**Kick-off: six-axis welding arm, first version with a cutting torch**

Cell builders who equip steel-beam shops want an arm that they can order from our catalogue and stand on the bridge of their own cell. The first version cuts beams with an oxy-fuel torch; later ones will weld. We plan 400 a year. It is a middle-priced product: cost counts, but a cell that stands still costs the customer more.

What it has to do:

- Reach 1.6 m from the waist axis to the wrist centre, with a payload of 8 kg on the tool flange.
- Turn at least 300° at the waist, and bend the wrist at least 120° each way.
- Move at 150°/s or more on the three main axes, and 300°/s or more on the three wrist axes.
- Work between beam flanges, so the wrist may be at most 140 mm wide.
- Return to a taught point within ±0.2 mm.
- Weigh no more than 200 kg with torch and valves, for the bridge's sake.

What it has to fit:

- Four M16 bolts on a 300 mm square.
- Tools to ISO 9409-1-40-4-M6, and a machine cutting torch with a 22 mm shank.
- A separate cabinet with 200 V three-phase servo power, 2.9 kW of motors in all.
- Fuel gas at 1.5 bar, preheat oxygen at 4 bar and cutting oxygen at 8 bar, in hoses that hang from the cell's boom. All three must shut when power fails.

The air is full of sparks and grinding dust. If the controller fails, the waist, shoulder and elbow must still be stopped mechanically. A torch that strikes the work must give way and stop the arm. After a motor change or a flat battery, a fitter must find every joint's zero without measuring instruments.

Processes and suppliers are open.

---

**What the stretched arm asks of the shoulder**

Reach comes first. I set the shoulder 160 mm ahead of the waist axis, the upper arm at 580 mm, and the wrist centre 870 mm ahead of the elbow and 120 mm above it. Stretched, that is 160 + 580 + √(870² + 120²) = 1,618 mm.

The worst load at rest is the arm held out level. My estimates are 17 kg for the upper arm at 0.29 m from the shoulder, 19 kg for the elbow with its drives and gas valves at 0.66 m, 7 kg for forearm and wrist motors at 1.18 m, 1.6 kg for the wrist body at 1.52 m, and 8 kg of payload at 1.57 m. Together that is 41 kg m, or about 400 N m before cables. A 1.2 kW motor of 5.7 N m through 121 to 1 at 75 % efficiency gives 517 N m, so no balancer is needed.

A parallel link could keep the elbow motor down at the shoulder. But that motor weighs 2.9 kg and costs 2.9 × 9.81 × 0.58 = 16.5 N m where it is. A link would add bars and bearings, and a parallelogram cannot fold through the 265° that I want at the elbow. I choose a plain serial arm.

The elbow sees about 150 N m by the same sum; 600 W through 121 to 1 gives 218 N m. The waist carries no weight in its turning direction, only inertia, about 59 kg m² stretched out. Its 750 W motor peaks at 966 N m, which reaches 170°/s in about 0.2 s.

These three axes get cycloidal reducers, bought with their main bearings, so the castings need no seats for the joints' own bearings.

Material follows the torque. Base and turret are cast iron, since their mass hardly loads a motor. The castings beyond the shoulder are aluminium A356. An iron upper arm would weigh some 17 kg more and take 48 N m of the 117 N m to spare.

**Getting cables past the turning joints**

At the waist the cables should rise through the middle. A motor on the axis would block them, so it stands 84 mm aside and drives a hollow reducer through a 24 to 88 tooth pair, 119 to 1 in all. The 26 mm harness passes a 48 mm tube, and about 500 mm of it between two clips takes the twist.

At shoulder and elbow the motors lie on the axes, which keeps both drives short, so the cables go round. Six of them run in a 34 mm conduit from the turret into the upper arm and on to the elbow. It is 1,005 mm long where the worst elbow angle needs an estimated 975 mm. That is little slack, and I want it cycled early.

The roll joint must be hollow too. Its motor drives a hollow strain wave unit by a belt, and the wrist motors' four leads pass a 16 mm sleeve. The unit has no output bearing, so a 60 × 90 × 13 mm crossed roller bearing carries the forearm: about 100 N m at rest and 440 N m at the elbow's peak torque, against a rating of 902 N m.

**A wrist 123 mm wide**

Bend and twist motors could sit behind the elbow and drive through nested shafts. That saves 0.65 × 9.81 × (0.765 + 0.705) = 9 N m at the elbow, but needs two long shafts inside the roll drive, where the leads now go. I put both 100 W motors across the fork instead, side by side. They are only 68 mm long.

The twist motor could also sit in the wrist body. At 52 mm square in a body 54 mm wide it would leave 1 mm of wall a side, and its cables would flex through 280° at the bend joint. So it stays in the fork and drives through a belt, a mitre pair on the bend axis and a 50 to 1 strain wave unit. Play of 0.2 mm at the mitre gears' 10 mm pitch radius becomes 0.0004 rad at the flange, or 0.03 mm at the torch tip, 74 mm off the axis.

The bend motor gives 0.32 × 80 × 0.7 = 17.9 N m. I allow the load 9.8 N m at rest and keep the remainder for the wrist's own weight and for acceleration. The torch set, about 2.4 kg, puts at most 2.4 × 9.81 × 0.33 = 7.8 N m there.

**Torch, gas and things going wrong**

Three valves that shut at rest sit on a sheet deck over the elbow. Valves at the foot would leave metres of charged hose after a stop; these leave about 1.5 m, for some 16 N m at the shoulder. Each torch inlet has a flashback arrestor. A bought collision mount between flange and torch gives way, and its switch belongs in the cabinet's stop circuit.

At the waist a cast dog meets a sleeved steel pin at 169° each way. In a runaway the motor can reach its 4,000 rpm, or 201°/s at the waist, and the arm brings ½ × 59 × 3.51² = 363 J. A 20 mm neck, at 510 MPa (S355's tensile strength is 470 to 630 MPa) and a 56 mm lever, would resist with 20³/6 × 510/56 = 12 kN, of which the motor, still pushing in a runaway, takes up 966/0.15 = 6.4 kN at the pin's 150 mm from the axis, so it would bend about 363/5.6 = 65 mm and let the dog ride over it. The pin therefore stands on a raised pad of the base, which shortens the lever to 36 mm, and its neck is 22 mm thick. It resists with 22³/6 × 510/36 = 25.1 kN and bends about 363/18.7 = 19 mm, with its top still 13 mm above the dog's lower edge. It is then to be drawn out by the thread in its top and replaced.

Dog and base must bear more than that. With the steel at 630 MPa and the dog's lower edge bearing, 29 mm up, the load is 22³/6 × 630/29 = 39 kN. It bends the dog, 30 mm wide and 46 mm long, at 39,000 × 21/(46 × 30²/6) = 119 MPa, and pulls the iron behind the pin's hole at about 125 MPa, where grey iron stands some 200 MPa. Whether the 28 mm shank stays straight enough to be drawn isn't shown: it gets 39,000 × 0.029 = 1,131 N m, and at 345 MPa its skin yields from π × 28³/32 × 0.345 = 743 N m. Its lasting bend must be worked out before release.

The elbow has such a pin too, and it is too weak. With the arm folded, the pin's force acts only 64 mm from the elbow's axis, where motor and weight push with (3 × 218 + 150)/0.064 = 12.6 kN. The 18 mm neck resists with 18³/6 × 510/33 = 15 kN, so the forearm's ½ × 12 × 3.46² = 72 J would bend it 72/2.4 = 30 mm, and its well leaves it 13 mm. A thicker neck alone would press the aluminium round the shank at about 300 MPa, and A356 yields at some 200 MPa. The shoulder has two polyurethane cones.

For the zeros, each joint has a 4 mm notch on both of its links, and a blade drops into the pair.

**Making 400 a year**

Sand casting suits the large hollow pieces; at this volume, die-casting tools would not pay. It asks for draft, cores with prints in the natural openings, and walls of 7 to 13 mm. Pilots that must run true to each other are finished in one set-up. Covers are sand-cast or laser-cut, brackets laser-cut and bent, flanges and cartridges turned. Motors, reducers, bearings, belts, mitre gears, valves, mount and torch are bought.

Assembly runs upward. The waist reducer is screwed under the turret, which is lowered onto the base, and nine M10 screws are driven from inside the foot. Then come the waist motor, the shoulder drive, the upper arm, the elbow built aside, the forearm, and the wrist built on a bench. For service, the waist motor lifts out under the turret lid and the others lie behind side covers. Changing the waist reducer means unbolting the arm from the bridge. That keeps a cell standing, so it stays open: the cell builders must say whether they can bear it, or give the bridge an opening under the foot.

**Against the memo**

- Reach: met, 1,618 mm.
- Payload: met only near the flange. At 9.8 N m, 8 kg must be centred within 125 mm of the bend axis, which is 15 mm beyond the flange's face. Longer tools must be lighter, or the bend joint needs a stronger motor and reducer; where the customers' 8 kg will be centred is still to be asked.
- Travel: met by the joints, 334° at the waist and 140° each way at the bend. With the torch fitted, some twist angles allow less: where its tail turns toward the forearm, its inlets end some 35 mm from the tube at 120° of bend, too near for the hoses. Half a turn on, the inlets, 212 mm off the twist axis, end 35 + 2 × 212 × cos 60° = 247 mm from it, so the tail leaves the wrist its 120° each way. So the controller holds the bend to 100° while the tail stands within a quarter turn of the forearm. The inlets, 220 mm beyond the bend axis, then keep 220 × sin 100° + 212 × cos 100° = 180 mm from the forearm's axis, or some 120 mm from its metal, and a hose that bends to an 80 mm radius needs about 66 mm there. At all other twist angles the bend has its full 140°, with the inlets at least √((220 × sin 140°)² + 212²) = 255 mm from that axis. Whether the supply hoses from the boom follow over all of the travel is to be tested in the cell.
- Speed: met by gearing and motor speed, 170, 190 and 190°/s on the main axes, 370, 375 and 600°/s at the wrist. Lifting the stretched arm with full payload at 190°/s takes 400 × 3.3/0.75 = 1,760 W from the 1,200 W shoulder motor, and the elbow likewise 150 × 3.3/0.75 = 660 W from its 600 W motor; even the 150°/s asked for takes 1,400 W at the shoulder. Whether the motors' torque curves allow these short overloads must be worked out, then tested; if not, larger motors are needed, and a cabinet for more than 2.9 kW. At their full speeds, bend and twist run their motors at their 5,000 rpm limit, and twist loses 7.5°/s while bend moves at full speed.
- Wrist width: met, 18 + 36 + 52 + 17 = 123 mm of the 140 allowed.
- Repeatability: ±0.2 mm isn't shown; the reducers' play and the belts' give are to be summed at full reach, and the arm is to be tested.
- Mass: about 170 kg by estimate against 200 kg, so met; to be weighed.
- Bolts, tool flange, torch shank, 200 V and 2.9 kW: met, with 18 mm holes on a 300 mm square, four M6 on a 40 mm circle, a 22 mm clamp, and 200 V motors of 750 + 1,200 + 600 + 150 + 2 × 100 = 2,900 W.
- Gas shut-off: met by valves that close without current, rated for 10 bar where the cutting oxygen has 8.
- Dust: sealed bearings and closed covers; to be tested.
- Sparks: open. The plastic conduit and the rubber hoses need spark-proof sleeves, which the model lacks.
- Mechanical stops: fitted on all three axes, and met at the waist by the sums above, but too weak at shoulder and elbow, so missed there. Both pins are to be tested, and the shoulder's cones above all, as I have no figure for the energy that they take. Stretched, and with the motor at 4,000 rpm, the arm brings ½ × 43 × 3.46² = 257 J; stopping it within 7 mm, half their rubber, takes 37 kN, too much for such cones. The shoulder needs bending pins too, sized with its motor's push and the arm's weight. The elbow needs a thicker pin in a seat that spreads its load over the aluminium, sized with the load on the upper arm's edge. It must also hold the arm within some 4°, as the upper arm's front edge then meets the conduit's fitting, 167 mm from the elbow's axis.
- Torch strike: the mount gives way and opens its switch; the stop is to be tested with the cabinet.
- Zeros: met, with notches at all six joints. The twist joint's pair also lines up a full turn away, so the fitter must first see that the torch's hoses are not wound up. A refitted torch still needs its tool point taught again.
- Cost: not costed, so open until castings and bought drives are priced.

**Stops that a driven arm can overrun**

The model that follows doesn't yet have the shoulder's pins or the elbow's stronger stop. Both hold up its release, as the stops guard people.

design.py (build123d, millimetres) builds the pieces and their assembly, and ends with product, the parts list, where each made piece names the folder of its shop programs. Its other words: bodies: what moves as one, the first standing still; joins: how the copies of a body hold; joints: a tree, each at 0 in the pose drawn; couples: gears, screws, belts and cables; cables: drawn only; order: each copy with the way it comes from, and how far; show: about six seconds of the product at work; stands: false if it is held, hung or bolted down; mounted: what a wall, door or bench holds; carries: the load of its use; yearly: how many are made in a year; spec: the ratings, loads, sizes and flows of such a product; drives: what moves each axis; tools: tool points with their payload. Part 1 of 6:

FILE: design.py
"""Six-axis arc-welding arm of 1.6 m reach and 8 kg payload, with a cutting torch on its flange."""

import functools
import math
from collections import namedtuple

from build123d import *


# ---------------------------------------------------------------- kinds of feature
Flat = namedtuple("Flat", "plane corners radius rise", defaults=(0, 8))  # a faced area or pocket floor: its corners, grown by radius
Seat = namedtuple("Seat", "plane steps rise", defaults=(8,))  # a stepped bore: (diameter, depth) each, with lead-in chamfers
Spigot = namedtuple("Spigot", "plane d height around")  # a pilot that stands on a faced ring
Drilled = namedtuple("Drilled", "plane points d depth sink point", defaults=(None, None))  # sink: a counterbore's (diameter, depth); point: a jobber drill's angle, if one is used
Reamed = namedtuple("Reamed", "plane points d depth")
Tapped = namedtuple("Tapped", "plane points m depth through", defaults=(False,))
Gallery = namedtuple("Gallery", "plane radius width depth spur", defaults=(None,))  # a ring groove for grease; spur: the angle and the outer radius of a branch to the vent
Notch = namedtuple("Notch", "plane angle reach depth")  # a zero mark: a slot that runs out of a rim, between two radii

PITCH = {3: 0.5, 4: 0.7, 5: 0.8, 6: 1, 8: 1.25, 10: 1.5, 12: 1.5, 16: 1.5, 25: 1.5}
CLEAR = {3: 3.4, 4: 4.5, 5: 5.5, 6: 6.6, 8: 9, 10: 11}
HEAD = {3: 5.5, 4: 7, 5: 8.5, 6: 10, 8: 13, 10: 16}  # ISO 4762
ROUND_HEAD = {("ISO7045", 3): (5.6, 2.4), ("ISO7045", 4): (8, 3.1), ("ISO7380", 4): (7.6, 2.2), ("ISO7380", 5): (9.5, 2.75), ("ISO7380", 6): (10.5, 3.3)}
HEX_KEY = {3: 2.5, 4: 3, 5: 4, 6: 5, 8: 6, 10: 8}
LEAD = 0.5  # lead-in chamfer of seats and spigots
FIT = 0.03  # a pilot's clearance, taken off the shaft
DIAMOND_LAND, DIAMOND_WAIST = 0.2, 0.75  # a diamond pin's head: the width of its two lands and its size between them, as shares of its diameter
DIAMOND_PRESS = 0.018  # how tight its shank sits (p6), so that the lands keep their aim
DRAW_GAP = 0.3  # stays open under what clamps a bearing's ring, so that the screws bear on the ring however narrow it is
MARK = 4  # each joint has a notch of this width on both of its links; at the joint's zero a blade drops into the pair
PILOT_PLAY = 0.15  # a side, round a motor's pilot in a laser-cut plate
POINT = 140  # drill point
DRAFT = 1
STOCK = 3  # machining stock on castings
UP, DOWN = (Align.CENTER, Align.CENTER, Align.MIN), (Align.CENTER, Align.CENTER, Align.MAX)
MIDDLE = [(0, 0)]


def right(y, x=0, z=0):
    return Plane((x, y, z), (1, 0, 0), (0, -1, 0))


def left(y, x=0, z=0):
    return Plane((x, y, z), (1, 0, 0), (0, 1, 0))


def top(z, x=0, y=0):
    return Plane((x, y, z), (1, 0, 0), (0, 0, 1))


def under(z, x=0, y=0):
    return Plane((x, y, z), (1, 0, 0), (0, 0, -1))


def front(x, y=0, z=0):
    return Plane((x, y, z), (0, 1, 0), (1, 0, 0))


def rear(x, y=0, z=0):
    return Plane((x, y, z), (0, -1, 0), (-1, 0, 0))


def polar(r, angle):
    return r * math.cos(math.radians(angle)), r * math.sin(math.radians(angle))


def ring(pcd, count, start=0):
    return [polar(pcd / 2, start + 360 * k / count) for k in range(count)]


def span(x0, x1, y0, y1, *radius):
    return [(x0, y0, *radius), (x1, y0, *radius), (x1, y1, *radius), (x0, y1, *radius)]


def grid(width, height, *radius):
    return span(-width / 2, width / 2, -height / 2, height / 2, *radius)


def flipped(points):
    return [(x, -y, *rest) for x, y, *rest in points][::-1]


def spun(points, angle):
    return [polar(math.hypot(x, y), math.degrees(math.atan2(y, x)) + angle) for x, y in points]


def inset(points, by, least=2):
    """The anticlockwise outline that lies so far inside, with its corner radii."""
    out = []
    for a, b, c in zip(points[-1:] + points[:-1], points, points[1:] + points[:1]):
        u, v = (Vector(*b[:2]) - Vector(*a[:2])).normalized(), (Vector(*c[:2]) - Vector(*b[:2])).normalized()
        corner = Vector(*b[:2]) + Vector(-u.Y - v.Y, u.X + v.X) * (by / (1 + u.dot(v)))
        out.append((corner.X, corner.Y, *(max(r - math.copysign(1, u.cross(v).Z) * by, least) for r in b[2:])))
    return out


# ---------------------------------------------------------------- axes
SHOULDER_X, SHOULDER_Z = 160, 450  # J2 from J1 and from the foot
UPPER_ARM = 580  # J2 to J3
ELBOW_RISE = 120  # J3 to the forearm's axis
FOREARM = 870  # J3 to the wrist centre
FLANGE = 110  # wrist centre to the tool flange
TWIST = -32
ROOT_X = 240  # J3 to the forearm's root face
SHOULDER = Pos(SHOULDER_X, 0, SHOULDER_Z)
ELBOW = SHOULDER * Pos(0, 0, UPPER_ARM)
ROOT = ELBOW * Pos(ROOT_X, 0, ELBOW_RISE)
WRIST = ELBOW * Pos(FOREARM, 0, ELBOW_RISE)
TOOL = WRIST * Pos(0, 0, -FLANGE) * Rot(0, 0, TWIST)

# ---------------------------------------------------------------- bought drive units
# The motors, and the bend and twist reducers, have the short frames that are built for such arms
Motor = namedtuple("Motor", "watts torque rpm size length flange pilot shaft reach pcd screw key grams")  # rpm: top speed; key 0: a flat on the shaft, and a tapped flange
WAIST_MOTOR = Motor(750, 3.6, 4000, 80, 140, 8, 70, 16, 36, 90, 5, 5, 3400)
SHOULDER_MOTOR = Motor(1200, 5.7, 4000, 120, 150, 12, 110, 22, 40, 130, 8, 8, 7700)
ELBOW_MOTOR = Motor(600, 2.4, 4000, 90, 88, 8, 80, 16, 32, 100, 6, 5, 2900)
ROLL_MOTOR = Motor(150, 0.48, 5000, 52, 80, 6, 30, 8, 25, 52, 3, 0, 850)
WRIST_MOTOR = Motor(100, 0.32, 5000, 52, 68, 6, 30, 6, 20, 52, 3, 0, 650)
MOTOR_PILOT, MOTOR_COLLAR = 3, 8  # how far the pilot and a keyed shaft's collar stand out
STATOR, BRAKE, ENCODER = (0.96, 0.58), (0.84, 0.8), (0.76, 1)  # each part's diameter and its end, as shares of size and length
SOCKET = 0.53  # the sockets' top, as a share of the size
KEY_RISE = {5: 2, 8: 3}  # DIN 6885
SHAFT_THREAD = {16: (5, 14), 22: (8, 19)}  # DIN 332 thread in a keyed shaft's end, for the bolt that draws its gear onto the collar: size and depth
SHAFT_FLAT = 0.5

Cycloid = namedtuple("Cycloid", "torque ratio case flange pcd count screw sunk nose nose_top spigot spigot_depth carrier face hub grams")  # grams: case, carrier, input
WAIST_UNIT = Cycloid(490, 32.54, 222, 22, 204, 8, 8, 0, 182, 45, 176, 17, 140, 52, 76, (7300, 4000, 1900))
SHOULDER_UNIT = Cycloid(600, 121, 183, 20, 168, 16, 6, 6.5, 150, 40, 150, 10, 126, 50, 45, (4500, 4000, 500))
ELBOW_UNIT = Cycloid(245, 121, 140, 18, 127, 12, 6, 6.5, 114, 48, 84, 8, 100, 56, 30, (1900, 2900, 170))
WAIST_BORE, INPUT_END = 57, 26  # the second: how far an input gear reaches into its reducer
GREASE_WAY, GREASE_PORT = 5, 8  # through a carrier, and through a case's back
CORD, GROOVE = 2, (2.7, 1.6)  # every O-ring's cord, and its groove's width and depth: 20 % of squeeze
VENT_PLUG = (8, 1, 8, 4)  # DIN 906 M8 x 1, taken out while a reducer is greased: thread, pitch, length, key
Vent = namedtuple("Vent", "thread way")


def vent(plane, depth):
    return Vent(Tapped(plane, MIDDLE, VENT_PLUG[0], VENT_PLUG[2] + 3, True), Drilled(plane, MIDDLE, VENT_PLUG[0] - VENT_PLUG[1], depth, point=118))


def port_circle(unit):
    return (unit.hub + unit.carrier) / 2


WAIST_SEAL, SHOULDER_SEAL, ELBOW_SEAL = (55, 70, 8), (45, 62, 8), (30, 47, 7)  # DIN 3760

ROLL_RATIO, BEND_RATIO, TWIST_RATIO = 80, 80, 50
ROLL_LIMITS, BEND_LIMITS, TWIST_LIMITS = (34, 74), (19, 29), (6.9, 18)  # N m that each strain wave unit bears for good, and at start and stop
ROLL_OD, ROLL_FLANGE, ROLL_BODY, ROLL_DEPTH, ROLL_FACE, ROLL_END = 81, 8, 66, 18, 14, 24.5  # hollow strain wave unit, size 20, which has no output bearing of its own
ROLL_OUTPUT, ROLL_OUTPUT_THICK, ROLL_NECK, ROLL_PILOT = 66, 5, 56, (36, 3)
ROLL_INPUT, ROLL_SHAFT, ROLL_BORE, ROLL_THREADS = 34, 26, 21, (10, 4.5)  # the last: depth of the output's and the input's threads
ROLL_CASE_RING, ROLL_OUTPUT_RING, ROLL_INPUT_RING = ring(73, 12, 15), ring(48, 8), ring(27.5, 6)
BEND_OD, BEND_FLANGE, BEND_BODY, BEND_DEPTH, BEND_OUTPUT, BEND_FACE = 68, 5, 54, 14, 45, 18  # flat strain wave unit, size 17
BEND_PILOT = (16, 4)  # in the middle of its output: diameter and height
BEND_CASE_RING, BEND_OUTPUT_RING = ring(61, 8, 22.5), [polar(19, a) for a in (-30, 30, 90, 150, 210)]
TWIST_SQUARE, TWIST_FLANGE, TWIST_BODY, TWIST_DEPTH, TWIST_NOSE, TWIST_OUTPUT, TWIST_FACE = 56, 8, 44, 20, 50, 42, 15  # strain wave unit, size 14
TWIST_CASE_RING, TWIST_OUTPUT_RING = grid(45, 45), [polar(17, a) for a in (75, 105, 165, 195, 255, 285)]

BELT_PITCH, BELT_BACK, BELT_LAND, BELT_TOOTH, PULLEY_GROOVE = 3, 0.8, 0.4, (1.6, 0.7, 1.1), (2, 1.3)  # HTD 3M: a tooth's root, tip and height, a groove's width and depth
PULLEY_FLANGE, PULLEY_RIM = 1, 2
WRIST_TEETH, WRIST_BELT, ROLL_TEETH, ROLL_BELT = 24, 6, 48, 9  # pulleys' teeth, belts' widths
TWIST_CENTRES, BEND_CENTRES, ROLL_CENTRES = 165, 105, 72
BEVEL_TEETH, BEVEL_BACK, BEVEL_HUB, BEVEL_FACE = 20, 20, 16, 5  # mitre gears, module 1
SPINDLE, PRESS, SLIP = 6, 0.008, 0.01  # the wrist's shafts; how tight a ball bearing's inner ring sits (k5 to m5), and how free its outer ring (H7)
Bearing = namedtuple("Bearing", "bore outside width parting row")  # parting: the diameter between the rings; row: a ball's or a roller's size
SMALL_BEARING, CHEEK_BEARING, GEAR_BEARING = Bearing(6, 13, 5, 8.2, 2), Bearing(17, 26, 5, 19.9, 2.4), Bearing(65, 85, 10, 71.5, 5.5)  # 686, 6803 and 6813
ROLL_BEARING = Bearing(60, 90, 13, 74.2, 4.9)  # crossed rollers for 902 N m of tilt; forearm and payload put 100 on them at rest, and 440 at the elbow's peak torque

# ---------------------------------------------------------------- end stops, just beyond the controller's ranges
# A slow touch ends on a stop pin's polyurethane sleeve. In a runaway its neck of tough steel bends, and the pin is then drawn out by the thread in its top and replaced.
# That holds at the waist; the elbow's pin and the shoulder's cones are still too weak for a driven arm.
Stop = namedtuple("Stop", "neck shank held free sleeve high")  # the neck's and the shank's diameters, the pin's lengths in its hole and out of it, the sleeve's diameter and height
WAIST_STOP, ELBOW_STOP = Stop(22, 28, 44, 43, 28, 32), Stop(18, 25, 27, 38, 22, 16)
STOP_ROOT, STOP_THREAD = 2, (8, 10)  # the radius between the neck and the shank, which is stronger and stays straight; the drawing thread and its depth
STOP_GRIP, SLEEVE_GRIP = 0.025, 0.4  # how tight a pin sits in its hole (p6), and its sleeve on it
BUFFER, BUFFER_PLATE, BUFFER_STUD = (36, 30, 16), 2, (8, 10)  # the shoulder's polyurethane cones: foot, top, height; their stud's thread and length

FOOT, FOOT_THICK, FOOT_BOLTS = 350, 25, 300
BASE_TOP, BASE_CEILING, BASE_R, BASE_WALL = 188, 158, (128, 118), 13
BASE_BOX_X, BASE_BOX_WIDTH, BASE_BOX_TOP = -178, 160, 150
BASE_WINDOW, BASE_WINDOW_Z, BASE_PLATE = (124, 74), 85, (152, 110, 3)
CARRIER_Z = 183
TUBE_D, TUBE_BORE, TUBE_FLANGE, TUBE_LENGTH, TUBE_TRACK = 55, 48, (80, 5), 133, 32  # carries the cables through J1; its end is the lip seal's track
Clip = namedtuple("Clip", "size screw end grams")  # a rubber-lined P-clip: its bore, the screw's and the tabs' distance from its middle, the band's and the liner's mass
HARNESS_CLIP, LEAD_CLIP = Clip(25, 20, 26, (9.3, 2.5)), Clip(12, 13.5, 19.5, (5.9, 1.3))  # on each side of J1, where the harness is 26 across, and of J4
CLIP_BAND, CLIP_LINER = (12, 0.8), (14.4, 1.5)
Stay = namedtuple("Stay", "foot width height thick holes m clip")  # a clip's bracket; the last: where its leg takes the clip's screw
HARNESS_STAY, LEAD_STAY = Stay(34, 20, 48, 3, [(-15, 0), (-27, 0)], 5, (0, 40)), Stay(16, 24, 24, 2, [(-11, -7), (-11, 7)], 4, (6.5, 17))


def clip_axis(clip):
    return clip.size / 2 + CLIP_LINER[1] + CLIP_BAND[1]


BASE_CLIP_AT, TURRET_CLIP_AT = (-77, -10), (-4, 11)
BASE_STAY = Plane((BASE_CLIP_AT[0], BASE_CLIP_AT[1] + clip_axis(HARNESS_CLIP), BASE_CEILING), (0, -1, 0), (0, 0, -1))
EARTH_R, EARTH_ANGLES, EARTH_WASHER = 83, (120, 90, 60), (10, 0.6)  # a screw each for the earth lead and for the shoulder's and the waist's earth cores
CARRIER_RING, CARRIER_DOWEL = ring(118, 9), [polar(59, 20)]
WAIST_PIN = (8, 20)  # the pilot centres the carrier, and this diamond pin clocks it
WAIST_STOP_AT, WAIST_STOP_Z, WAIST_STOP_PAD, WAIST_STOP_BOSS = (-150, 0), 180, 70, 44  # the widths of the pad on the box's roof and of the boss under it
FEED_ANGLE, FEED_Z, FEED_RING = 100, 172, 6  # J1 is greased from below, through the base's crown and the carrier, and drained at the top, through the turret's left side
FEED_AT = [polar(59, FEED_ANGLE)]
BASE_PLATE_HOLES = grid(136, 94) + [(0, -47), (0, 47)]
Shell = namedtuple("Shell", "at side holes screw front back pins")  # MS3102 box-mount receptacles; their shells differ, so neither cabinet cable fits the other's
POWER_SHELL = Shell((-37, 0), 57.2, 44.45, 4, 50.8, 47.6, [(2.4, MIDDLE + ring(14, 6)), (1.6, ring(26, 12) + ring(36, 16))])  # shell 32
SIGNAL_SHELL = Shell((37, 0), 50.8, 39.7, 3, 44.5, 41.3, [(1.6, MIDDLE + ring(9.6, 6) + ring(19.2, 12) + ring(28.8, 18))])  # shell 28
SHELLS, BOX_FLANGE, BOX_FRONT, BOX_BACK = (POWER_SHELL, SIGNAL_SHELL), 3.2, 19, 12.7
SOCKET_TAPS = [Tapped(top(BASE_PLATE[2]), [(s.at[0] + u, s.at[1] + v) for u, v in grid(s.holes, s.holes)], s.screw, BASE_PLATE[2], True) for s in SHELLS]
BASE_SOLE = Flat(under(0), grid(FOOT + 20, FOOT + 20))
BASE_DOWELS = Reamed(under(0), [(0, -FOOT_BOLTS / 2), (0, FOOT_BOLTS / 2)], 10, 14)
BASE_CARRIER_HOLES = Drilled(under(BASE_CEILING), CARRIER_RING, 11, 30, (18, 2))
BASE_CROWN = Flat(top(BASE_TOP), grid(2 * BASE_R[1] + 8, 2 * BASE_R[1] + 8))
BASE_SEAT = Seat(top(BASE_TOP), [(WAIST_UNIT.carrier, BASE_TOP - CARRIER_Z), (TUBE_FLANGE[0], BASE_TOP - CARRIER_Z + TUBE_FLANGE[1])])
BASE_DOWEL = Reamed(top(CARRIER_Z), CARRIER_DOWEL, WAIST_PIN[0], 10)
BASE_STOP_SPOT = Seat(top(WAIST_STOP_Z, *WAIST_STOP_AT), [(36, 0)], 4)
BASE_STOP_HOLE = Reamed(BASE_STOP_SPOT.plane, MIDDLE, WAIST_STOP.shank, WAIST_STOP.held)
BASE_FEED = Drilled(top(CARRIER_Z), FEED_AT, GREASE_WAY, CARRIER_Z - FEED_Z, (FEED_RING + 2 * CORD, GROOVE[1]))
WAIST_INLET = vent(Plane(Rot(0, 0, FEED_ANGLE) * Location(front(BASE_R[1] + 1.3, 0, FEED_Z))), 63)  # takes the grease nipple
BASE_MARK = Notch(BASE_CROWN.plane, 90, (BASE_R[1] - 4, BASE_R[1] + 4), 3)
BASE_BOLT_HOLES = Drilled(top(FOOT_THICK), grid(FOOT_BOLTS, FOOT_BOLTS), 18, FOOT_THICK, (34, 2))  # for M16 anchor bolts
BASE_BACK = Flat(rear(BASE_BOX_X, 0, BASE_WINDOW_Z), grid(BASE_BOX_WIDTH + 10, 200))
BASE_PLATE_TAPS = Tapped(BASE_BACK.plane, BASE_PLATE_HOLES, 5, 9)
BASE_STAY_TAPS = Tapped(BASE_STAY, HARNESS_STAY.holes, HARNESS_STAY.m, 9)
EARTH_TAPS = Tapped(under(BASE_CEILING), [polar(EARTH_R, -angle) for angle in EARTH_ANGLES], 5, 11)

# ---------------------------------------------------------------- turret
TURRET_REAR, TURRET_BOTTOM, TURRET_TOP, TURRET_FLOOR = -165, 285, 453, 296
TURRET_PANEL, TURRET_RIGHT, TURRET_LEFT, TURRET_WALL, TURRET_CORNER = -58, -52, 125, 10, 22
TURRET_SIDE = [(-170, TURRET_BOTTOM), (150, TURRET_BOTTOM, 20), (185, 400), (160, 470), (90, 503), (33, 458), (-170, 458)]
PANEL_ARC = [(-77, 287), (-40, 370), (6, 420)]  # edge of the raised side panel
DRUM_R, DRUM_BORE, DRUM_END = 101, 89, 128
SKIRT_R, SKIRT_BORE, SKIRT_Z = 122, 114, (192, 294)
LEDGE_R, LEDGE_X, LEDGE_Z = 143, (-76, -22), (232, 248)
ARCH, ARCH_FLOOR = [(-98, 180), (-76, 180), (-76, 269, 10), (-98, 269, 10)], 113  # recess in the skirt, open downward
DOG, DOG_HALF = span(SKIRT_BORE + 2, 168, 209, 240, 3), 15  # meets the base's stop at 169 degrees each way
DOG_SHELF, DOG_SHELF_HALF = [(SKIRT_BORE + 2, 230), (169, 230, 3), (169, 244, 6), (SKIRT_BORE + 20, 290), (SKIRT_BORE + 2, 290)], 22  # carries the dog along its whole length, and passes over the pin
BEAK_FRAME, BEAK, BEAK_Y = Pos(175, 0, 282) * Rot(0, 55, 0), [(-20, -20), (6, -44), (21, 0, 2), (-20, 0, 2)], -108  # carries the front buffer
BUFFER_SEATS = [Plane(frame * Rot(DRAFT, 0, 0) * Pos(0, y, 0)) for frame, y in ((Pos(-20, 0, SKIRT_Z[1]), -95), (BEAK_FRAME, -88))]  # the upper arm meets them at -97 and 157 degrees
VENT_BOSS, VENT_BOSS_AT = (22, 12), (-35, 146.25)  # on the drum, midway between two of the reducer's screws: diameter and height, y and angle
VENT_BOSS_FRAME = Pos(SHOULDER_X, VENT_BOSS_AT[0], SHOULDER_Z) * Rot(0, -VENT_BOSS_AT[1], 0)
EYES, EYE_BOSS, EYE_BOSS_Z = [(18, TURRET_RIGHT + 7), (13, TURRET_LEFT - 11)], 26, 422  # the right eye clears the upper arm however it stands
EYE_TURNS = (42, -25)
HATCH_X, HATCH_Y, HATCH_Z, HATCH_RIM = -172, (-38, 112), (295, 440), 16  # rear cover
LID_X, LID_Y, LID_RIM = (-163, 0), (-56, 123), 14  # top cover
SHEET = 2
DUCT_SIDE = [(3, 232, 6), (128, 232, 6), (156, 262, 6), (156, 308, 6), (100, 329, 6), (3, 298, 6)]  # the cable duct at its lid
DUCT_WALL, DUCT_Y, DUCT_Z, DUCT_LEAN, DUCT_BLEND, DUCT_DRAFT = 10, -138, 250, 15, 14, 2.6  # the last: how much the draft adds at the parting
DUCT_PLANE = Plane(Location(right(DUCT_Y, 0, DUCT_Z)) * Rot(DUCT_LEAN, 0, 0))
GUARD = [(x, (z - DUCT_Z) / math.cos(math.radians(DUCT_LEAN)), r) for x, z, r in DUCT_SIDE]
GUARD_HOLES = [(x, y - 1.3) for k, (x, y, _) in enumerate(inset(GUARD, 5.5)) if k != 2]  # set low, as the threads rise into the walls
OUTLET_LEAN = 20
OUTLET_PLANE = Plane(Pos(128, -128, 317) * Rot(0, OUTLET_LEAN, 0))
FITTING_FLANGE, FITTING_HOLES, FITTING_WAY = (44, 3, 7), grid(34, 34), 30  # the conduit fittings' flange: side, thickness, corner
FITTING_SPOT = grid(*[FITTING_FLANGE[0] - 2 * FITTING_FLANGE[2]] * 2), FITTING_FLANGE[2] + 1.5
RATING, RATING_AT = (90, 55, 1), (-95, 406)
RATING_HOLES = grid(79, 44)
BLANK, BLANK_AT, BLANK_HOLES = (36, 76, 3), (-146, 60), [(0, -30), (0, 30)]  # closes a spare lead-out under the box
GLAND_AT, GLAND_CABLE, GLAND_WAYS = (-131, -35), 4, (-2.4, 2.4)  # the gland's insert grips both ends of a loop
WAIST_SEAT_Z, WAIST_MOTOR_Z, GEAR_ROOM = 235, 300, (150, 279)
WAIST_BOSS, WAIST_BOSS_Z = 48, 308  # in the floor, round the centre gear's upper bearing and the seal
WAIST_GALLERY, WAIST_VENT_Z, WAIST_VENT_BOSS = (76, 8), 293.5, 16  # air and old grease leave at the very top, from a ring between that bearing and the seal
MODULE, PINION_TEETH, CENTRE_TEETH, BACKLASH = 1.5, 24, 88, 0.1
WAIST_MOTOR_ANGLE = 162
WAIST_MOTOR_AT = polar(MODULE * (PINION_TEETH + CENTRE_TEETH) / 2, WAIST_MOTOR_ANGLE)
PINION_LENGTH, PINION_FACE, PINION_HUB, PINION_WASHER, PINION_WAY = 29, 15, 28, (22, 2), 46
SHOULDER_SEAT_Y, SHOULDER_MOTOR_Y = -48, -14
DRUM_HOLES = ring(187, 6)
LID_HOLES = [(x, y) for x in (LID_X[0] + 12, -70, LID_X[1] - 7) for y in (LID_Y[0] + 7, LID_Y[1] - 7)]
HATCH = (HATCH_Y[1] - HATCH_Y[0], HATCH_Z[1] - HATCH_Z[0])
HATCH_HOLES = [(i * (HATCH[0] / 2 - 7), j * (HATCH[1] / 2 - 7)) for i in (-1, 0, 1) for j in (-1, 0, 1) if i or j]
BOARD, BOARD_HOLES, STANDOFF = (100, 70, 1.6), grid(90, 60), (4.2, 10)  # encoder battery board
BOARD_PLUGS, CELLS = [(41, y) for y in (-15, 0, 15)], [(15.5, y) for y in (19, 0, -19)]  # a cell's place is that of its plus pad
CELL_PEGS, PEG_HOLE = [(x - back, y + side) for x, y in CELLS for back, side in ((2.75, -6), (49.25, 6))], 2.65  # Keystone 2460 holder

SKIRT_RIM = Flat(under(SKIRT_Z[0]), grid(2 * SKIRT_R + 4, 2 * SKIRT_R + 4))
WAIST_FACE = Seat(under(WAIST_SEAT_Z), [(2 * SKIRT_BORE - 2, 0), (WAIST_UNIT.spigot, WAIST_UNIT.spigot_depth + 1)], 4)
WAIST_TAPS = Tapped(WAIST_FACE.plane, ring(WAIST_UNIT.pcd, WAIST_UNIT.count), WAIST_UNIT.screw, 16)
WAIST_SEAL_DEPTH = GEAR_BEARING.width + WAIST_GALLERY[1] + WAIST_SEAL[2]
WAIST_SEAL_SEAT = Seat(under(GEAR_ROOM[1]), [(GEAR_BEARING.outside + SLIP, GEAR_BEARING.width), (WAIST_GALLERY[0], GEAR_BEARING.width + WAIST_GALLERY[1]), (WAIST_SEAL[1], WAIST_SEAL_DEPTH), (60, WAIST_SEAL_DEPTH + 5)], 2)
WAIST_VENT = vent(left(TURRET_LEFT + 2, 0, WAIST_VENT_Z), TURRET_LEFT + 2 - WAIST_GALLERY[0] / 2)
SKIRT_MARK = Notch(SKIRT_RIM.plane, -90, (SKIRT_BORE - 2, SKIRT_R + 2), 3)
BLANK_PAD = Flat(under(TURRET_BOTTOM - 1, *BLANK_AT), grid(BLANK[0] - 16, BLANK[1] - 12), 9, 4)
BLANK_TAPS = Tapped(BLANK_PAD.plane, BLANK_HOLES, 4, 8)
BLANK_HOLE = Drilled(BLANK_PAD.plane, MIDDLE, 16, 13)
GLAND_SPOT = Seat(under(TURRET_BOTTOM + 2, *GLAND_AT), [(23, 0)], 3)
GLAND_TAP = Tapped(GLAND_SPOT.plane, MIDDLE, 16, 10, True)
TURRET_CROWN = Flat(top(TURRET_TOP), span(-180, 33, -80, 150))
LID_TAPS = Tapped(TURRET_CROWN.plane, LID_HOLES, 4, 8)
EYE_TAPS = Tapped(TURRET_CROWN.plane, EYES, 10, 20)
WAIST_PAD = Flat(top(WAIST_MOTOR_Z, *WAIST_MOTOR_AT), grid(68, 68), 8, 10)
WAIST_PILOT = Seat(WAIST_PAD.plane, [(WAIST_MOTOR.pilot, MOTOR_PILOT + GROOVE[1]), (PINION_WAY, 48)])  # an O-ring lies under the pilot
WAIST_MOTOR_TAPS = Tapped(WAIST_PAD.plane, ring(WAIST_MOTOR.pcd, 4, 45), WAIST_MOTOR.screw, 10)
SHOULDER_FACE = Seat(right(SHOULDER_SEAT_Y, SHOULDER_X, SHOULDER_Z), [(SHOULDER_UNIT.case + 3, 0), (SHOULDER_UNIT.spigot, SHOULDER_UNIT.spigot_depth + 0.5), (SHOULDER_SEAL[1], SHOULDER_UNIT.spigot_depth + 0.5 + SHOULDER_SEAL[2]), (54, 38)])
SHOULDER_GALLERY = Gallery(SHOULDER_FACE.plane.offset(-SHOULDER_FACE.steps[1][1]), port_circle(SHOULDER_UNIT) / 2, 12, 5, (VENT_BOSS_AT[1], 68))  # joins the reducer's ports to the vent
SHOULDER_TAPS = Tapped(SHOULDER_FACE.plane, ring(SHOULDER_UNIT.pcd, SHOULDER_UNIT.count), SHOULDER_UNIT.screw, 14)
DRUM_MARK = Notch(right(TURRET_RIGHT, SHOULDER_X, SHOULDER_Z), 0, (DRUM_R - 4, DRUM_R + 3), 3)
RATING_TAPS = Tapped(right(TURRET_PANEL, *RATING_AT), RATING_HOLES, 4, 6.5)
SHOULDER_PAD = Seat(left(SHOULDER_MOTOR_Y, SHOULDER_X, SHOULDER_Z), [(154, 0), (SHOULDER_MOTOR.pilot, MOTOR_PILOT + 1)], 5)
SHOULDER_MOTOR_TAPS = Tapped(SHOULDER_PAD.plane, ring(SHOULDER_MOTOR.pcd, 4, 45), SHOULDER_MOTOR.screw, 16)
DRUM_FACE = Seat(left(DRUM_END, SHOULDER_X, SHOULDER_Z), [(2 * DRUM_R + 4, 0)])
DRUM_TAPS = Tapped(DRUM_FACE.plane, DRUM_HOLES, 4, 10)
SHOULDER_VENT = vent(Plane(VENT_BOSS_FRAME * Location(front(DRUM_R + VENT_BOSS[1]))), DRUM_R + VENT_BOSS[1] - SHOULDER_UNIT.spigot / 2 + 6)
BUFFER_TAPS = [Tapped(seat, MIDDLE, BUFFER_STUD[0], BUFFER_STUD[1] + 3) for seat in BUFFER_SEATS]
DUCT_DRAIN = Tapped(Plane(Pos(101, 0, DUCT_SIDE[0][1] - DUCT_DRAFT) * Rot(-DRAFT, 0, 0) * Location(under(0, 0, -124))), MIDDLE, 6, DUCT_WALL + 1, True)
TURRET_STAY = Plane((TURRET_CLIP_AT[0] - HARNESS_CLIP.screw, TURRET_CLIP_AT[1] + clip_axis(HARNESS_CLIP), WAIST_BOSS_Z), (0, -1, 0), (0, 0, 1))
TURRET_STAY_TAPS = Tapped(TURRET_STAY, HARNESS_STAY.holes, HARNESS_STAY.m, 9)
HATCH_FACE = Flat(rear(HATCH_X, sum(HATCH_Y) / 2, sum(HATCH_Z) / 2), grid(HATCH[0] + 6, HATCH[1] + 10))
HATCH_TAPS = Tapped(HATCH_FACE.plane, HATCH_HOLES, 4, 10)
GUARD_FACE = Flat(DUCT_PLANE, span(-4, 163, -26, 90))
GUARD_TAPS = Tapped(DUCT_PLANE, GUARD_HOLES, 4, 8)
OUTLET_SPOT = Flat(OUTLET_PLANE, *FITTING_SPOT, 5)
OUTLET_WAY = Seat(OUTLET_PLANE, [(FITTING_WAY, 12)], 1)
OUTLET_TAPS = Tapped(OUTLET_PLANE, FITTING_HOLES, 4, 9, True)
DRUM_COVER = (98, 86, 16)  # flange radius, dome radius, height

# ---------------------------------------------------------------- upper arm, about J2
ARM_INNER, ARM_CREASE, ARM_HUB, ARM_OUTER, ARM_WALL = -70, -86, -122, -176, 8  # y of the inner face, the parting, the hubs' faces and the ridge
ARM_ROWS = [  # height, then x of the rear crease, the ridge's rear and front, and the front crease
    (-25, -87, -56, 62, 85), (50, -97, -65, 50, 78), (100, -105, -73, 16, 54), (160, -113, -79, -11, 37), (250, -120, -81, -25, 21),
    (340, -117, -74, -25, 14), (430, -106, -61, -13, 19), (490, -94, -53, 0, 32), (550, -76, -48, 15, 50), (615, -52, -36, 22, 48)]
SHOULDER_HUB = [(0, -ARM_INNER), (95.5, -ARM_INNER, 3), (97, -ARM_CREASE), (91, 92, 6), (87, -ARM_HUB, 9), (0, -ARM_HUB)]
ELBOW_HUB = [(0, -ARM_INNER), (78.5, -ARM_INNER, 3), (80, -ARM_CREASE), (73, 93, 6), (67, -ARM_HUB, 7), (0, -ARM_HUB)]
LOWER_RAMP = [(-76, ARM_OUTER, 145), (-80, ARM_HUB, -20), (72, ARM_HUB, 47)]  # three points of the slope from the ridge to each hub
UPPER_RAMP = [(-60, ARM_OUTER, 432), (0, ARM_OUTER, 432), (-60, ARM_HUB, 610)]
ARM_NOTCH = span(-14, 120, 482, 640, 20)  # lets the conduit turn forward
ARM_DENTS = [(-99, 72, 19), (-82, 545, 16), (58, 108, 15)]  # clamping spots: x, z, radius
ARM_DENT_Y, ARM_SCREW_Y = -90, -113
ARM_HOLLOW, ARM_LIP = (72, 523), 3.5  # the ridge is thicker by the lip, with which it ends at each mouth
Cluster = namedtuple("Cluster", "angles radius spread big big_radius pocket rim")
SHOULDER_CLUSTER = Cluster((30, 150, 270), 53, (-31, -15.5, 0, 15.5, 31), 10, 37, 9, 13)
ELBOW_CLUSTER = Cluster((90, 210, 330), 42, (-27, -9, 9, 27), 8, 29.5, 7.5, 12)
HUB_PIN = (6, 16)  # the diamond pin that clocks each carrier
Hub = namedtuple("Hub", "seat dowel rims pockets small big plug_spot plug")


def hub_features(z, unit, seat_y, cluster, plug_angle):
    """What ties the arm to a reducer's carrier: its pilot, a dowel, three clusters of screws in stepped pockets, and a grease plug."""
    face_y, heads = seat_y - unit.face, right(ARM_SCREW_Y, 0, z)
    row, big = [polar(cluster.radius, a) for a in cluster.spread], [(cluster.big_radius, 0)]
    plug = [polar(22, plug_angle)]
    return Hub(Seat(left(ARM_INNER, 0, z), [(unit.nose + 4, ARM_INNER - seat_y + unit.nose_top + 2), (unit.carrier, ARM_INNER - face_y)], 2),
               Reamed(left(face_y, 0, z), flipped([polar(cluster.radius, plug_angle + 120)]), HUB_PIN[0], 8),
               [Flat(right(ARM_HUB + 3, 0, z), spun(row + big, a), cluster.rim, 24) for a in cluster.angles],
               [Flat(heads, spun(row + big, a), cluster.pocket) for a in cluster.angles],
               Drilled(heads, [p for a in cluster.angles for p in spun(row, a)], CLEAR[6], face_y - ARM_SCREW_Y),
               Drilled(heads, [p for a in cluster.angles for p in spun(big, a)], CLEAR[cluster.big], face_y - ARM_SCREW_Y),
               Seat(right(ARM_HUB + 4, plug[0][0], z + plug[0][1]), [(12, 0)], 6),
               Tapped(right(ARM_HUB + 4, 0, z), plug, 6, face_y - ARM_HUB - 4, True))


ELBOW_SEAT_Y, ELBOW_MOTOR_Y = -40, -18
LOWER_HUB = hub_features(0, SHOULDER_UNIT, SHOULDER_SEAT_Y, SHOULDER_CLUSTER, 210)
UPPER_HUB = hub_features(UPPER_ARM, ELBOW_UNIT, ELBOW_SEAT_Y, ELBOW_CLUSTER, 150)
ELBOW_MARK_ANGLE = -20
ARM_MARKS = [Notch(LOWER_HUB.seat.plane, 0, (94, 100), 4), Notch(UPPER_HUB.seat.plane, -ELBOW_MARK_ANGLE, (77, 83), 4)]
RIDGE_TAPS = Tapped(right(ARM_OUTER), [(-44, 172), (-46, 184), (-46, 397), (-44, 410)], 4, ARM_WALL + ARM_LIP + 1, True)  # for users' cable clips

# ---------------------------------------------------------------- elbow housing, about J3
ELBOW_RIGHT, ELBOW_LEFT, ELBOW_WALL, ELBOW_RIM, ELBOW_R = -65, 54, 7, 13, 80
ELBOW_CHIN, ELBOW_NOSE, ELBOW_TOP, ELBOW_CREASE, ELBOW_BOSS = 193, 217, 183, 85, 56
ELBOW_SIDE = [(-68, 30, 4), (-30, 20), (40, -30), (66, -59, 4), (ELBOW_CHIN, 1, 6), (ELBOW_CHIN, ELBOW_CREASE), (ELBOW_NOSE + 4, ELBOW_CREASE), (ELBOW_NOSE + 4, ELBOW_TOP), (171, ELBOW_TOP, 20), (-68, 96, 4)]
ELBOW_PLAN = [(-66, 0, 3), (30, -72, 3), (ELBOW_CHIN - 1, 2, 6), (ELBOW_CHIN - 1, ELBOW_TOP - 1, 6), (171, ELBOW_TOP - 1, 20), (-67, 95, 6)]  # with the drum, the outline of the left cover
ELBOW_POCKET = [(73, 128, 3), (73, 112, 3), (90, 112, 2), (94, 94, 1.5), (99, 94, 1.5), (99, 128, 3)]
ELBOW_FACET = [(ELBOW_RIGHT - 1, 36), (ELBOW_RIGHT + 1.5, ELBOW_CREASE), (ELBOW_RIGHT - 1, ELBOW_CREASE + 6)]  # y and z: under the crease the right side stands back
ELBOW_STOP_AT, ELBOW_STOP_BOSS = polar(98, 22.5), 50  # ahead of the hub; the upper arm's front edge meets it at -86 degrees, its rear edge at 181
ELBOW_STOP_WELL = (36, ELBOW_STOP.free - ELBOW_STOP.high)  # the room in which the pin's neck bends: diameter and depth
PAD_SLOPE, PAD_Y, PAD_DROP, PADS = 20, -67, 23, [(2, 62), (180, 238)]
PAD_FRAME = Pos(-63, 0, 114) * Rot(0, -PAD_SLOPE, 0)
WEDGE, WEDGE_THICK, WEDGE_SLOPE, WEDGE_SCREWS, WEDGE_LIPS = (242, 53, 4), 20, 8, (32, 208), (122, 168)  # length, height at the rear, overhang
WEDGE_Y = (PAD_Y + WEDGE_THICK / 2, ELBOW_LEFT - WEDGE_THICK / 2)
WEDGE_TOP = Pos(-WEDGE[2], 0, WEDGE[1]) * Rot(0, WEDGE_SLOPE, 0)
WEDGE_SINKS = (40, 15)  # height of the seat under each screw's head
DECK = PAD_FRAME * Pos(0, sum(WEDGE_Y) / 2, 0) * WEDGE_TOP
DECK_LENGTH, DECK_HEIGHT, DECK_WIDTH, DECK_BEND = 302, 38, WEDGE_Y[1] - WEDGE_Y[0] - WEDGE_THICK, 2
DECK_LIPS = (100, 190)
TIE_HOLES, TIE_HOLE_Z, TIE_HOLE = [63 + 54 * k for k in range(5)], 27, 3
LIP_HOLES = [(x, side * (DECK_WIDTH / 2 + 14)) for x in WEDGE_LIPS for side in (-1, 1)]
VALVES, VALVE_AXIS, VALVE_HOLES = [(178, y) for y in (-28, 0, 28)], 24, [(-11, 0), (11, 0)]  # fuel gas, preheat oxygen and, behind these, cutting oxygen
VALVE_IN, VALVE_OUT = -100, 150
BULKHEAD_X, BULKHEAD, BULKHEAD_HOLES, BULKHEAD_BORE = 288, (30, DECK_WIDTH, 42), [(-19, -14), (-19, 14)], 17  # foot, width, height
ELBOW_COVER_HOLES = [polar(72.5, a) for a in (160, 215, 270)] + [(105, -29), (185, 7), (185, 90), (180, 174), (55, 132), (-59, 90)]
ELBOW_COVER_DOME = ((0, 0), 64, (75, 62), 34, 23)
RETAINER = (8, 2)  # clamps the outer ring of J4's bearing: thickness, and how far its lip enters the seat
RETAINER_RING = [at for start in (11, 45, 79) for at in ring(100, 4, start)]  # its screws stand between the forearm's, and are driven through the roll flange
ROLL_BEARING_X = ELBOW_NOSE - RETAINER[1] - ROLL_BEARING.width
ROLL_SEAT_X, ROLL_MOTOR_X, ROLL_LEAN = ROLL_BEARING_X - ROLL_FACE, 140, 13
ROLL_MOTOR_AT = (ROLL_CENTRES * math.sin(math.radians(ROLL_LEAN)), ELBOW_RISE - ROLL_CENTRES * math.cos(math.radians(ROLL_LEAN)))
BRACKET_Y, BRACKET_Z, BRACKET_FOOT, BRACKET_THICK = -50, (54, 96), 25, 3  # J4 motor's bracket
BRACKET_TAIL, BRACKET_LINE = (-6, 18), ROLL_MOTOR_X - 12.5  # its foot runs on under the motor: lower end and width; the line of its slots
BRACKET_HOLES, BRACKET_PINS = [(BRACKET_LINE, z) for z in (15, 88)], [(BRACKET_LINE, z) for z in (2, 75)]
BRACKET_DOWEL, GUIDE_PLAY = (4, 12), 0.1  # it slides on two dowels, which keep the motor parallel to its reducer within 0.16 degrees
BELT_GUARD, BELT_GUARD_WIDTH, BELT_GUARD_HOLES = (30, 33, 46), 26, [(-20, -7), (-20, 7)]  # parts the conduit's cables from J4's belt: foot, rise and roof
BELT_GUARD_PLANE = Plane((159, BRACKET_Y, 64), (0, 0, -1), (0, 1, 0))
LEAD_LUG_X, LEAD_LUG = 133, (14, 12)  # hangs from the roof, and holds the wrist's leads on J4's axis: width and thickness
JUNCTION, JUNCTION_AT, JUNCTION_HOLES = (68, 28, 28), (98, 114), [(-39, 0), (39, 0)]  # plug block of the arm's harness
JUNCTION_SOCKET, JUNCTION_ROW = (14, 10, 6), (-24, -8, 8, 24)
LEAD_PLUG, LEAD_SOCKETS = 9, (0, 1, 4, 5)  # the wrist's leads have round plugs, the last of which passes J4's sleeve beside the other three leads
JUNCTION_IN = [left(JUNCTION[1] / 2, u, 13) for u in JUNCTION_ROW]  # the harness comes in from below; the leads leave toward the cover
JUNCTION_OUT = [top(JUNCTION[2], u, v) for v in (-7, 7) for u in JUNCTION_ROW]
PORT_X, PORT, PORT_AT = -74, (56, 66, 3), (-35, 66)  # connector plate at the rear
PORT_HOLES, PORT_SOCKETS = grid(46, 56), [(0, -11), (4, 18)]

ELBOW_FACE = Seat(right(ELBOW_SEAT_Y), [(ELBOW_UNIT.case + 5, 0), (ELBOW_UNIT.spigot, ELBOW_UNIT.spigot_depth + 0.5), (ELBOW_SEAL[1], ELBOW_UNIT.spigot_depth + 0.5 + ELBOW_SEAL[2]), (40, 26)], 30)
ELBOW_GALLERY = Gallery(ELBOW_FACE.plane.offset(-ELBOW_FACE.steps[1][1]), port_circle(ELBOW_UNIT) / 2, 10, 4)  # the vent is drilled into it
ELBOW_TAPS = Tapped(ELBOW_FACE.plane, ring(ELBOW_UNIT.pcd, ELBOW_UNIT.count), ELBOW_UNIT.screw, 15.5)
INLET_SPOT = Flat(right(ELBOW_RIGHT + 1.5, 163, 38), *FITTING_SPOT, 3)  # behind the conduit; the upper arm's front edge meets the fitting some 4 degrees past the stop, so the elbow's stronger stop must hold within that
INLET_WAY = Seat(INLET_SPOT.plane, [(FITTING_WAY, 7)], 1)
INLET_TAPS = Tapped(INLET_SPOT.plane, FITTING_HOLES, 4, 6, True)
ELBOW_STOP_HOLE = Seat(right(ELBOW_RIGHT, *ELBOW_STOP_AT), [ELBOW_STOP_WELL, (ELBOW_STOP.shank, ELBOW_STOP_WELL[1] + ELBOW_STOP.held)], 2)
ELBOW_MARK = Notch(right(ELBOW_RIGHT), ELBOW_MARK_ANGLE, (71, 86), 2)
ELBOW_VENT = vent(Plane(Rot(0, 105, 0) * Location(front(ELBOW_R - 1, -30))), ELBOW_R - 1 - ELBOW_GALLERY.radius - 1)
BRASS_SPOT = Seat(right(ELBOW_RIGHT + 1, 141, 140), [(30, 0)], 3)
BRASS_TAP = Tapped(BRASS_SPOT.plane, MIDDLE, 16, 8, True)

ELBOW_LID_FACE = Flat(left(ELBOW_LEFT), flipped(span(-90, 226, -86, 210)))
ELBOW_LID_TAPS = Tapped(ELBOW_LID_FACE.plane, flipped(ELBOW_COVER_HOLES), 4, 10)
ELBOW_PAD = Seat(left(ELBOW_MOTOR_Y), [(120, 0), (ELBOW_MOTOR.pilot, MOTOR_PILOT + 1)], 5)
ELBOW_MOTOR_TAPS = Tapped(ELBOW_PAD.plane, ring(ELBOW_MOTOR.pcd, 4, 45), ELBOW_MOTOR.screw, 14)
BRACKET_PAD = Flat(left(BRACKET_Y), flipped([(BRACKET_LINE - 0.5, BRACKET_TAIL[0] + 7), (BRACKET_LINE + 6, BRACKET_TAIL[0] + 10), (BRACKET_LINE + 6, BRACKET_Z[1]), (BRACKET_LINE - 0.5, BRACKET_Z[1])]), 11, 5)
BRACKET_PIN_HOLES = Reamed(BRACKET_PAD.plane, flipped(BRACKET_PINS), BRACKET_DOWEL[0], 7)
BELT_GUARD_PAD = Flat(BELT_GUARD_PLANE, span(7 - BELT_GUARD[0], -7, 10 - BELT_GUARD_WIDTH / 2, BELT_GUARD_WIDTH / 2 - 4), 11, 5)
BELT_GUARD_TAPS = Tapped(BELT_GUARD_PLANE, BELT_GUARD_HOLES, 4, 9)
LEAD_LUG_FACE = Flat(left(-clip_axis(LEAD_CLIP), LEAD_LUG_X, ELBOW_RISE + LEAD_CLIP.screw), grid(6, 2), 9, 5)
LEAD_LUG_TAP = Tapped(LEAD_LUG_FACE.plane, MIDDLE, 5, LEAD_LUG[1], True)
BRACKET_TAPS = Tapped(BRACKET_PAD.plane, flipped(BRACKET_HOLES), 5, 10.5)
JUNCTION_PAD = Flat(left(BRACKET_Y, *JUNCTION_AT), grid(2 * JUNCTION_HOLES[1][0] - 4, 2), 11, 5)
JUNCTION_TAPS = Tapped(JUNCTION_PAD.plane, JUNCTION_HOLES, 4, 9)
ROLL_FRONT = Flat(front(ELBOW_NOSE, 0, ELBOW_RISE), grid(140, 136))
ROLL_SEAT = Seat(ROLL_FRONT.plane, [(ROLL_BEARING.outside + SLIP, ELBOW_NOSE - ROLL_BEARING_X), (ROLL_OD + 2, ELBOW_NOSE - ROLL_SEAT_X), (ROLL_BODY, ELBOW_NOSE - ROLL_SEAT_X + 16)])
RETAINER_TAPS = Tapped(ROLL_FRONT.plane, RETAINER_RING, 4, 11)
NOSE_MARK = Notch(ROLL_FRONT.plane, 90, (ELBOW_BOSS + 3, ELBOW_BOSS + 10), 4)
ROLL_TAPS = Tapped(front(ROLL_SEAT_X, 0, ELBOW_RISE), ROLL_CASE_RING, 3, 9)
PORT_FACE = Flat(rear(PORT_X, *PORT_AT), grid(PORT[0] + 16, PORT[1] + 3), 0, 5)
PORT_WINDOW = Flat(PORT_FACE.plane.offset(-16), [(-7, -4), (7, -4), (7, 16), (-2, 16)], 11, 20)  # it keeps above the J3 reducer's recess
PORT_RECESS = Seat(rear(PORT_X, PORT_AT[0] - PORT_SOCKETS[0][0], PORT_AT[1] + PORT_SOCKETS[0][1]), [(36, 5), (27, 9)], 1)  # for the large receptacle's nut and back
PORT_TAPS = Tapped(PORT_FACE.plane, PORT_HOLES, 3, 7)
PAD_FACES = [Flat(Plane(PAD_FRAME), span(a - 3, b + 3, -74, 62), 0, 6) for a, b in PADS]
PAD_TAPS = Tapped(Plane(PAD_FRAME), [(x, y) for y in WEDGE_Y for x in WEDGE_SCREWS], 6, 13)

# ---------------------------------------------------------------- forearm, from its root face
ROOT_D, ROOT_PILOT, ROOT_SCREWS, ROOT_DOWEL, ROOT_SEAT = 112, (70, 4), ring(98, 8, 22.5), [(0, 47)], 22
ROLL_RING = ROOT_X - ELBOW_NOSE - RETAINER[0] - 1  # length of the roll flange's rim
SLEEVE = (19, 16, 104, 24, 2)  # lines the hollow shaft, and reaches past the pulley to the clip: outside, bore, length, collar and its thickness
SLEEVE_TIGHT, SLEEVE_BARB = 0.04, 0.3  # a side; the barb snaps behind the roll flange's web
FORK_REAR = -240
TUBE_END = FOREARM + FORK_REAR - ROOT_X
FOREARM_SKIN = [(ROOT_D / 2, 13, 2), (53, ROOT_SEAT - 2, 6), (44, 117, 300), (42, TUBE_END - 20)]
FOREARM_ROOM = [(32, 11), (38, 29), (37, 117), (35, TUBE_END - 24), (32, TUBE_END - 12)]
COLLAR, COLLAR_SCREWS, COLLAR_DOWEL = (86, 90, 12), grid(68, 68), [(0, 40)]
FOREARM_PIN = (4, 12)  # at each end a pilot centres the tube, and this diamond pin clocks it
SCALLOP_D, SCALLOP_R, SCALLOP_END = 12, 50, 142
NICHE = (6, 12.5, 4.6, 2)  # room for a screw's head: length, width, depth below its axis, corner radius
ROOT_FACE = Flat(rear(0), grid(120, 120))
ROOT_BORE = Seat(ROOT_FACE.plane, [(ROOT_PILOT[0], 8)])
ROOT_HOLES = Drilled(ROOT_FACE.plane, ROOT_SCREWS, CLEAR[5], ROOT_SEAT)
ROOT_DOWEL_HOLE = Reamed(ROOT_FACE.plane, ROOT_DOWEL, FOREARM_PIN[0], 7)
COLLAR_FACE = Flat(front(TUBE_END), grid(96, 100))
COLLAR_BORE = Seat(COLLAR_FACE.plane, [(ROOT_PILOT[0], ROOT_PILOT[1] + 1)])
COLLAR_HOLES = Drilled(COLLAR_FACE.plane, COLLAR_SCREWS, CLEAR[5], COLLAR[2])
COLLAR_DOWEL_HOLE = Reamed(COLLAR_FACE.plane, COLLAR_DOWEL, FOREARM_PIN[0], 7)

# ---------------------------------------------------------------- wrist, about its centre
FORK_RIGHT, FORK_LEFT, FORK_HIGH, FORK_GAP, FORK_THROAT, FORK_BLOCK = -36, 52, 47, 29.5, -64, -219
BEND_SWING, THROAT_PLAY, FORK_WALL = 140, 3, 7  # the throat is bevelled so that the wrist body swings so far to each side
BULGE_X, BULGE_R, NOSE_RIGHT, NOSE_LEFT = -38, 50, 31, 41
FORK_WINDOW, PLUG_NOTCH = span(-196, -74, -29, 29, 7), span(-209, -180, -12, 12, 6)
BEND_SOCKET_TURN, PLUG_ROOM = 45, span(-142, -100, 0, FORK_HIGH - FORK_WALL, 8)  # J5's sockets face up and back, past J6's motor, and the right window reaches them
TWIST_MOTOR_Y, BEND_MOTOR_Y, TWIST_BELT_Y, BEND_BELT_Y = -27, 43, -41.5, 57.5
MOTOR_PLATE, MOTOR_PLATE_SLOTS, SLOT_TRAVEL = (46, 74, 3), grid(26, 66), 4
COVER_REAR, COVER_R, COVER_BULGE, COVER_NOSE, COVER_HIGH, COVER_NOSE_HIGH = -170, 37.5, 43, 19.5, 18, 15
COVER_FLANGE, COVER_WALL, COVER_DRAFT = 3.5, 3.5, 6
RIGHT_COVER_HOLES = [(x, y) for x in (COVER_REAR, -76) for y in (-42, 42)] + [(24, 0)]
LEFT_COVER_HOLES = [(x, y) for x in (COVER_REAR, -95) for y in (-42, 42)] + [(-22, -38.5), (-22, 38.5)]
HEAD_R, HEAD_HALF, BARREL_R, HAND_END, HAND_FLANGE = 28, 27, (24.5, 27), FLANGE - 25, 13
CARTRIDGE = (25, 8, 19, 10.5, 15.5)  # body and its length, shoulder and its end, length over all
CARTRIDGE_SKIRT, CARTRIDGE_GROOVE = (18, 6.5), (24, 3.6)  # the skirt round the gear's hub: bore and length; the set screws' groove: floor and width
MESH_SHIM, SHAFT_COLLAR, END_PLAY = 0.5, 8, 0.1  # the shim behind each mitre gear is chosen for the mesh; the outer bearing floats by the play
CARTRIDGE_AT = BEVEL_BACK + MESH_SHIM
CARTRIDGE_END = CARTRIDGE_AT - CARTRIDGE_SKIRT[1]
WRIST_MARK_ANGLE = 45
BEVEL_SHAFT_START, CROSS_SHAFT, DROP_SHAFT = 7, 39.5, 66
FORK_BACK = Spigot(rear(FORK_REAR), ROOT_PILOT[0] - FIT, ROOT_PILOT[1], 146)
FORK_TAPS = Tapped(FORK_BACK.plane, COLLAR_SCREWS, 5, 15)
FORK_DOWEL = Reamed(FORK_BACK.plane, COLLAR_DOWEL, FOREARM_PIN[0], 6)
LEAD_STAY_TAPS = Tapped(Plane((FORK_REAR - FORK_BACK.height, LEAD_CLIP.screw - LEAD_STAY.clip[0], -clip_axis(LEAD_CLIP)), (0, 0, 1), (-1, 0, 0)), LEAD_STAY.holes, LEAD_STAY.m, 9)
FORK_SILL = -14  # the bore in the spigot has a flat floor, under which the lead stay's screws stand
FORK_RIGHT_FACE = Flat(right(FORK_RIGHT), span(FORK_BLOCK + 1, 40, -55, 55))
TWIST_RECESS = Flat(right(TWIST_MOTOR_Y, -TWIST_CENTRES), grid(MOTOR_PLATE[0] - 4, MOTOR_PLATE[1] - 8), 5, 12)
TWIST_PLATE_TAPS = Tapped(TWIST_RECESS.plane, MOTOR_PLATE_SLOTS, 3, 6.5)
CHEEK_SEAT = Seat(FORK_RIGHT_FACE.plane, [(CHEEK_BEARING.outside + SLIP, 8)])  # J5's floating bearing; the bend reducer's own locates the wrist body
CHEEK_MARK = Notch(FORK_RIGHT_FACE.plane, WRIST_MARK_ANGLE, (NOSE_RIGHT, NOSE_RIGHT + 3), FORK_WALL)
CHEEK_ACCESS = Drilled(FORK_RIGHT_FACE.plane, BEND_OUTPUT_RING, 8, FORK_WALL, (9.5, 1))  # rubber plugs keep dust from the belt
RIGHT_COVER_TAPS = Tapped(FORK_RIGHT_FACE.plane, RIGHT_COVER_HOLES[:2], 3, 8)
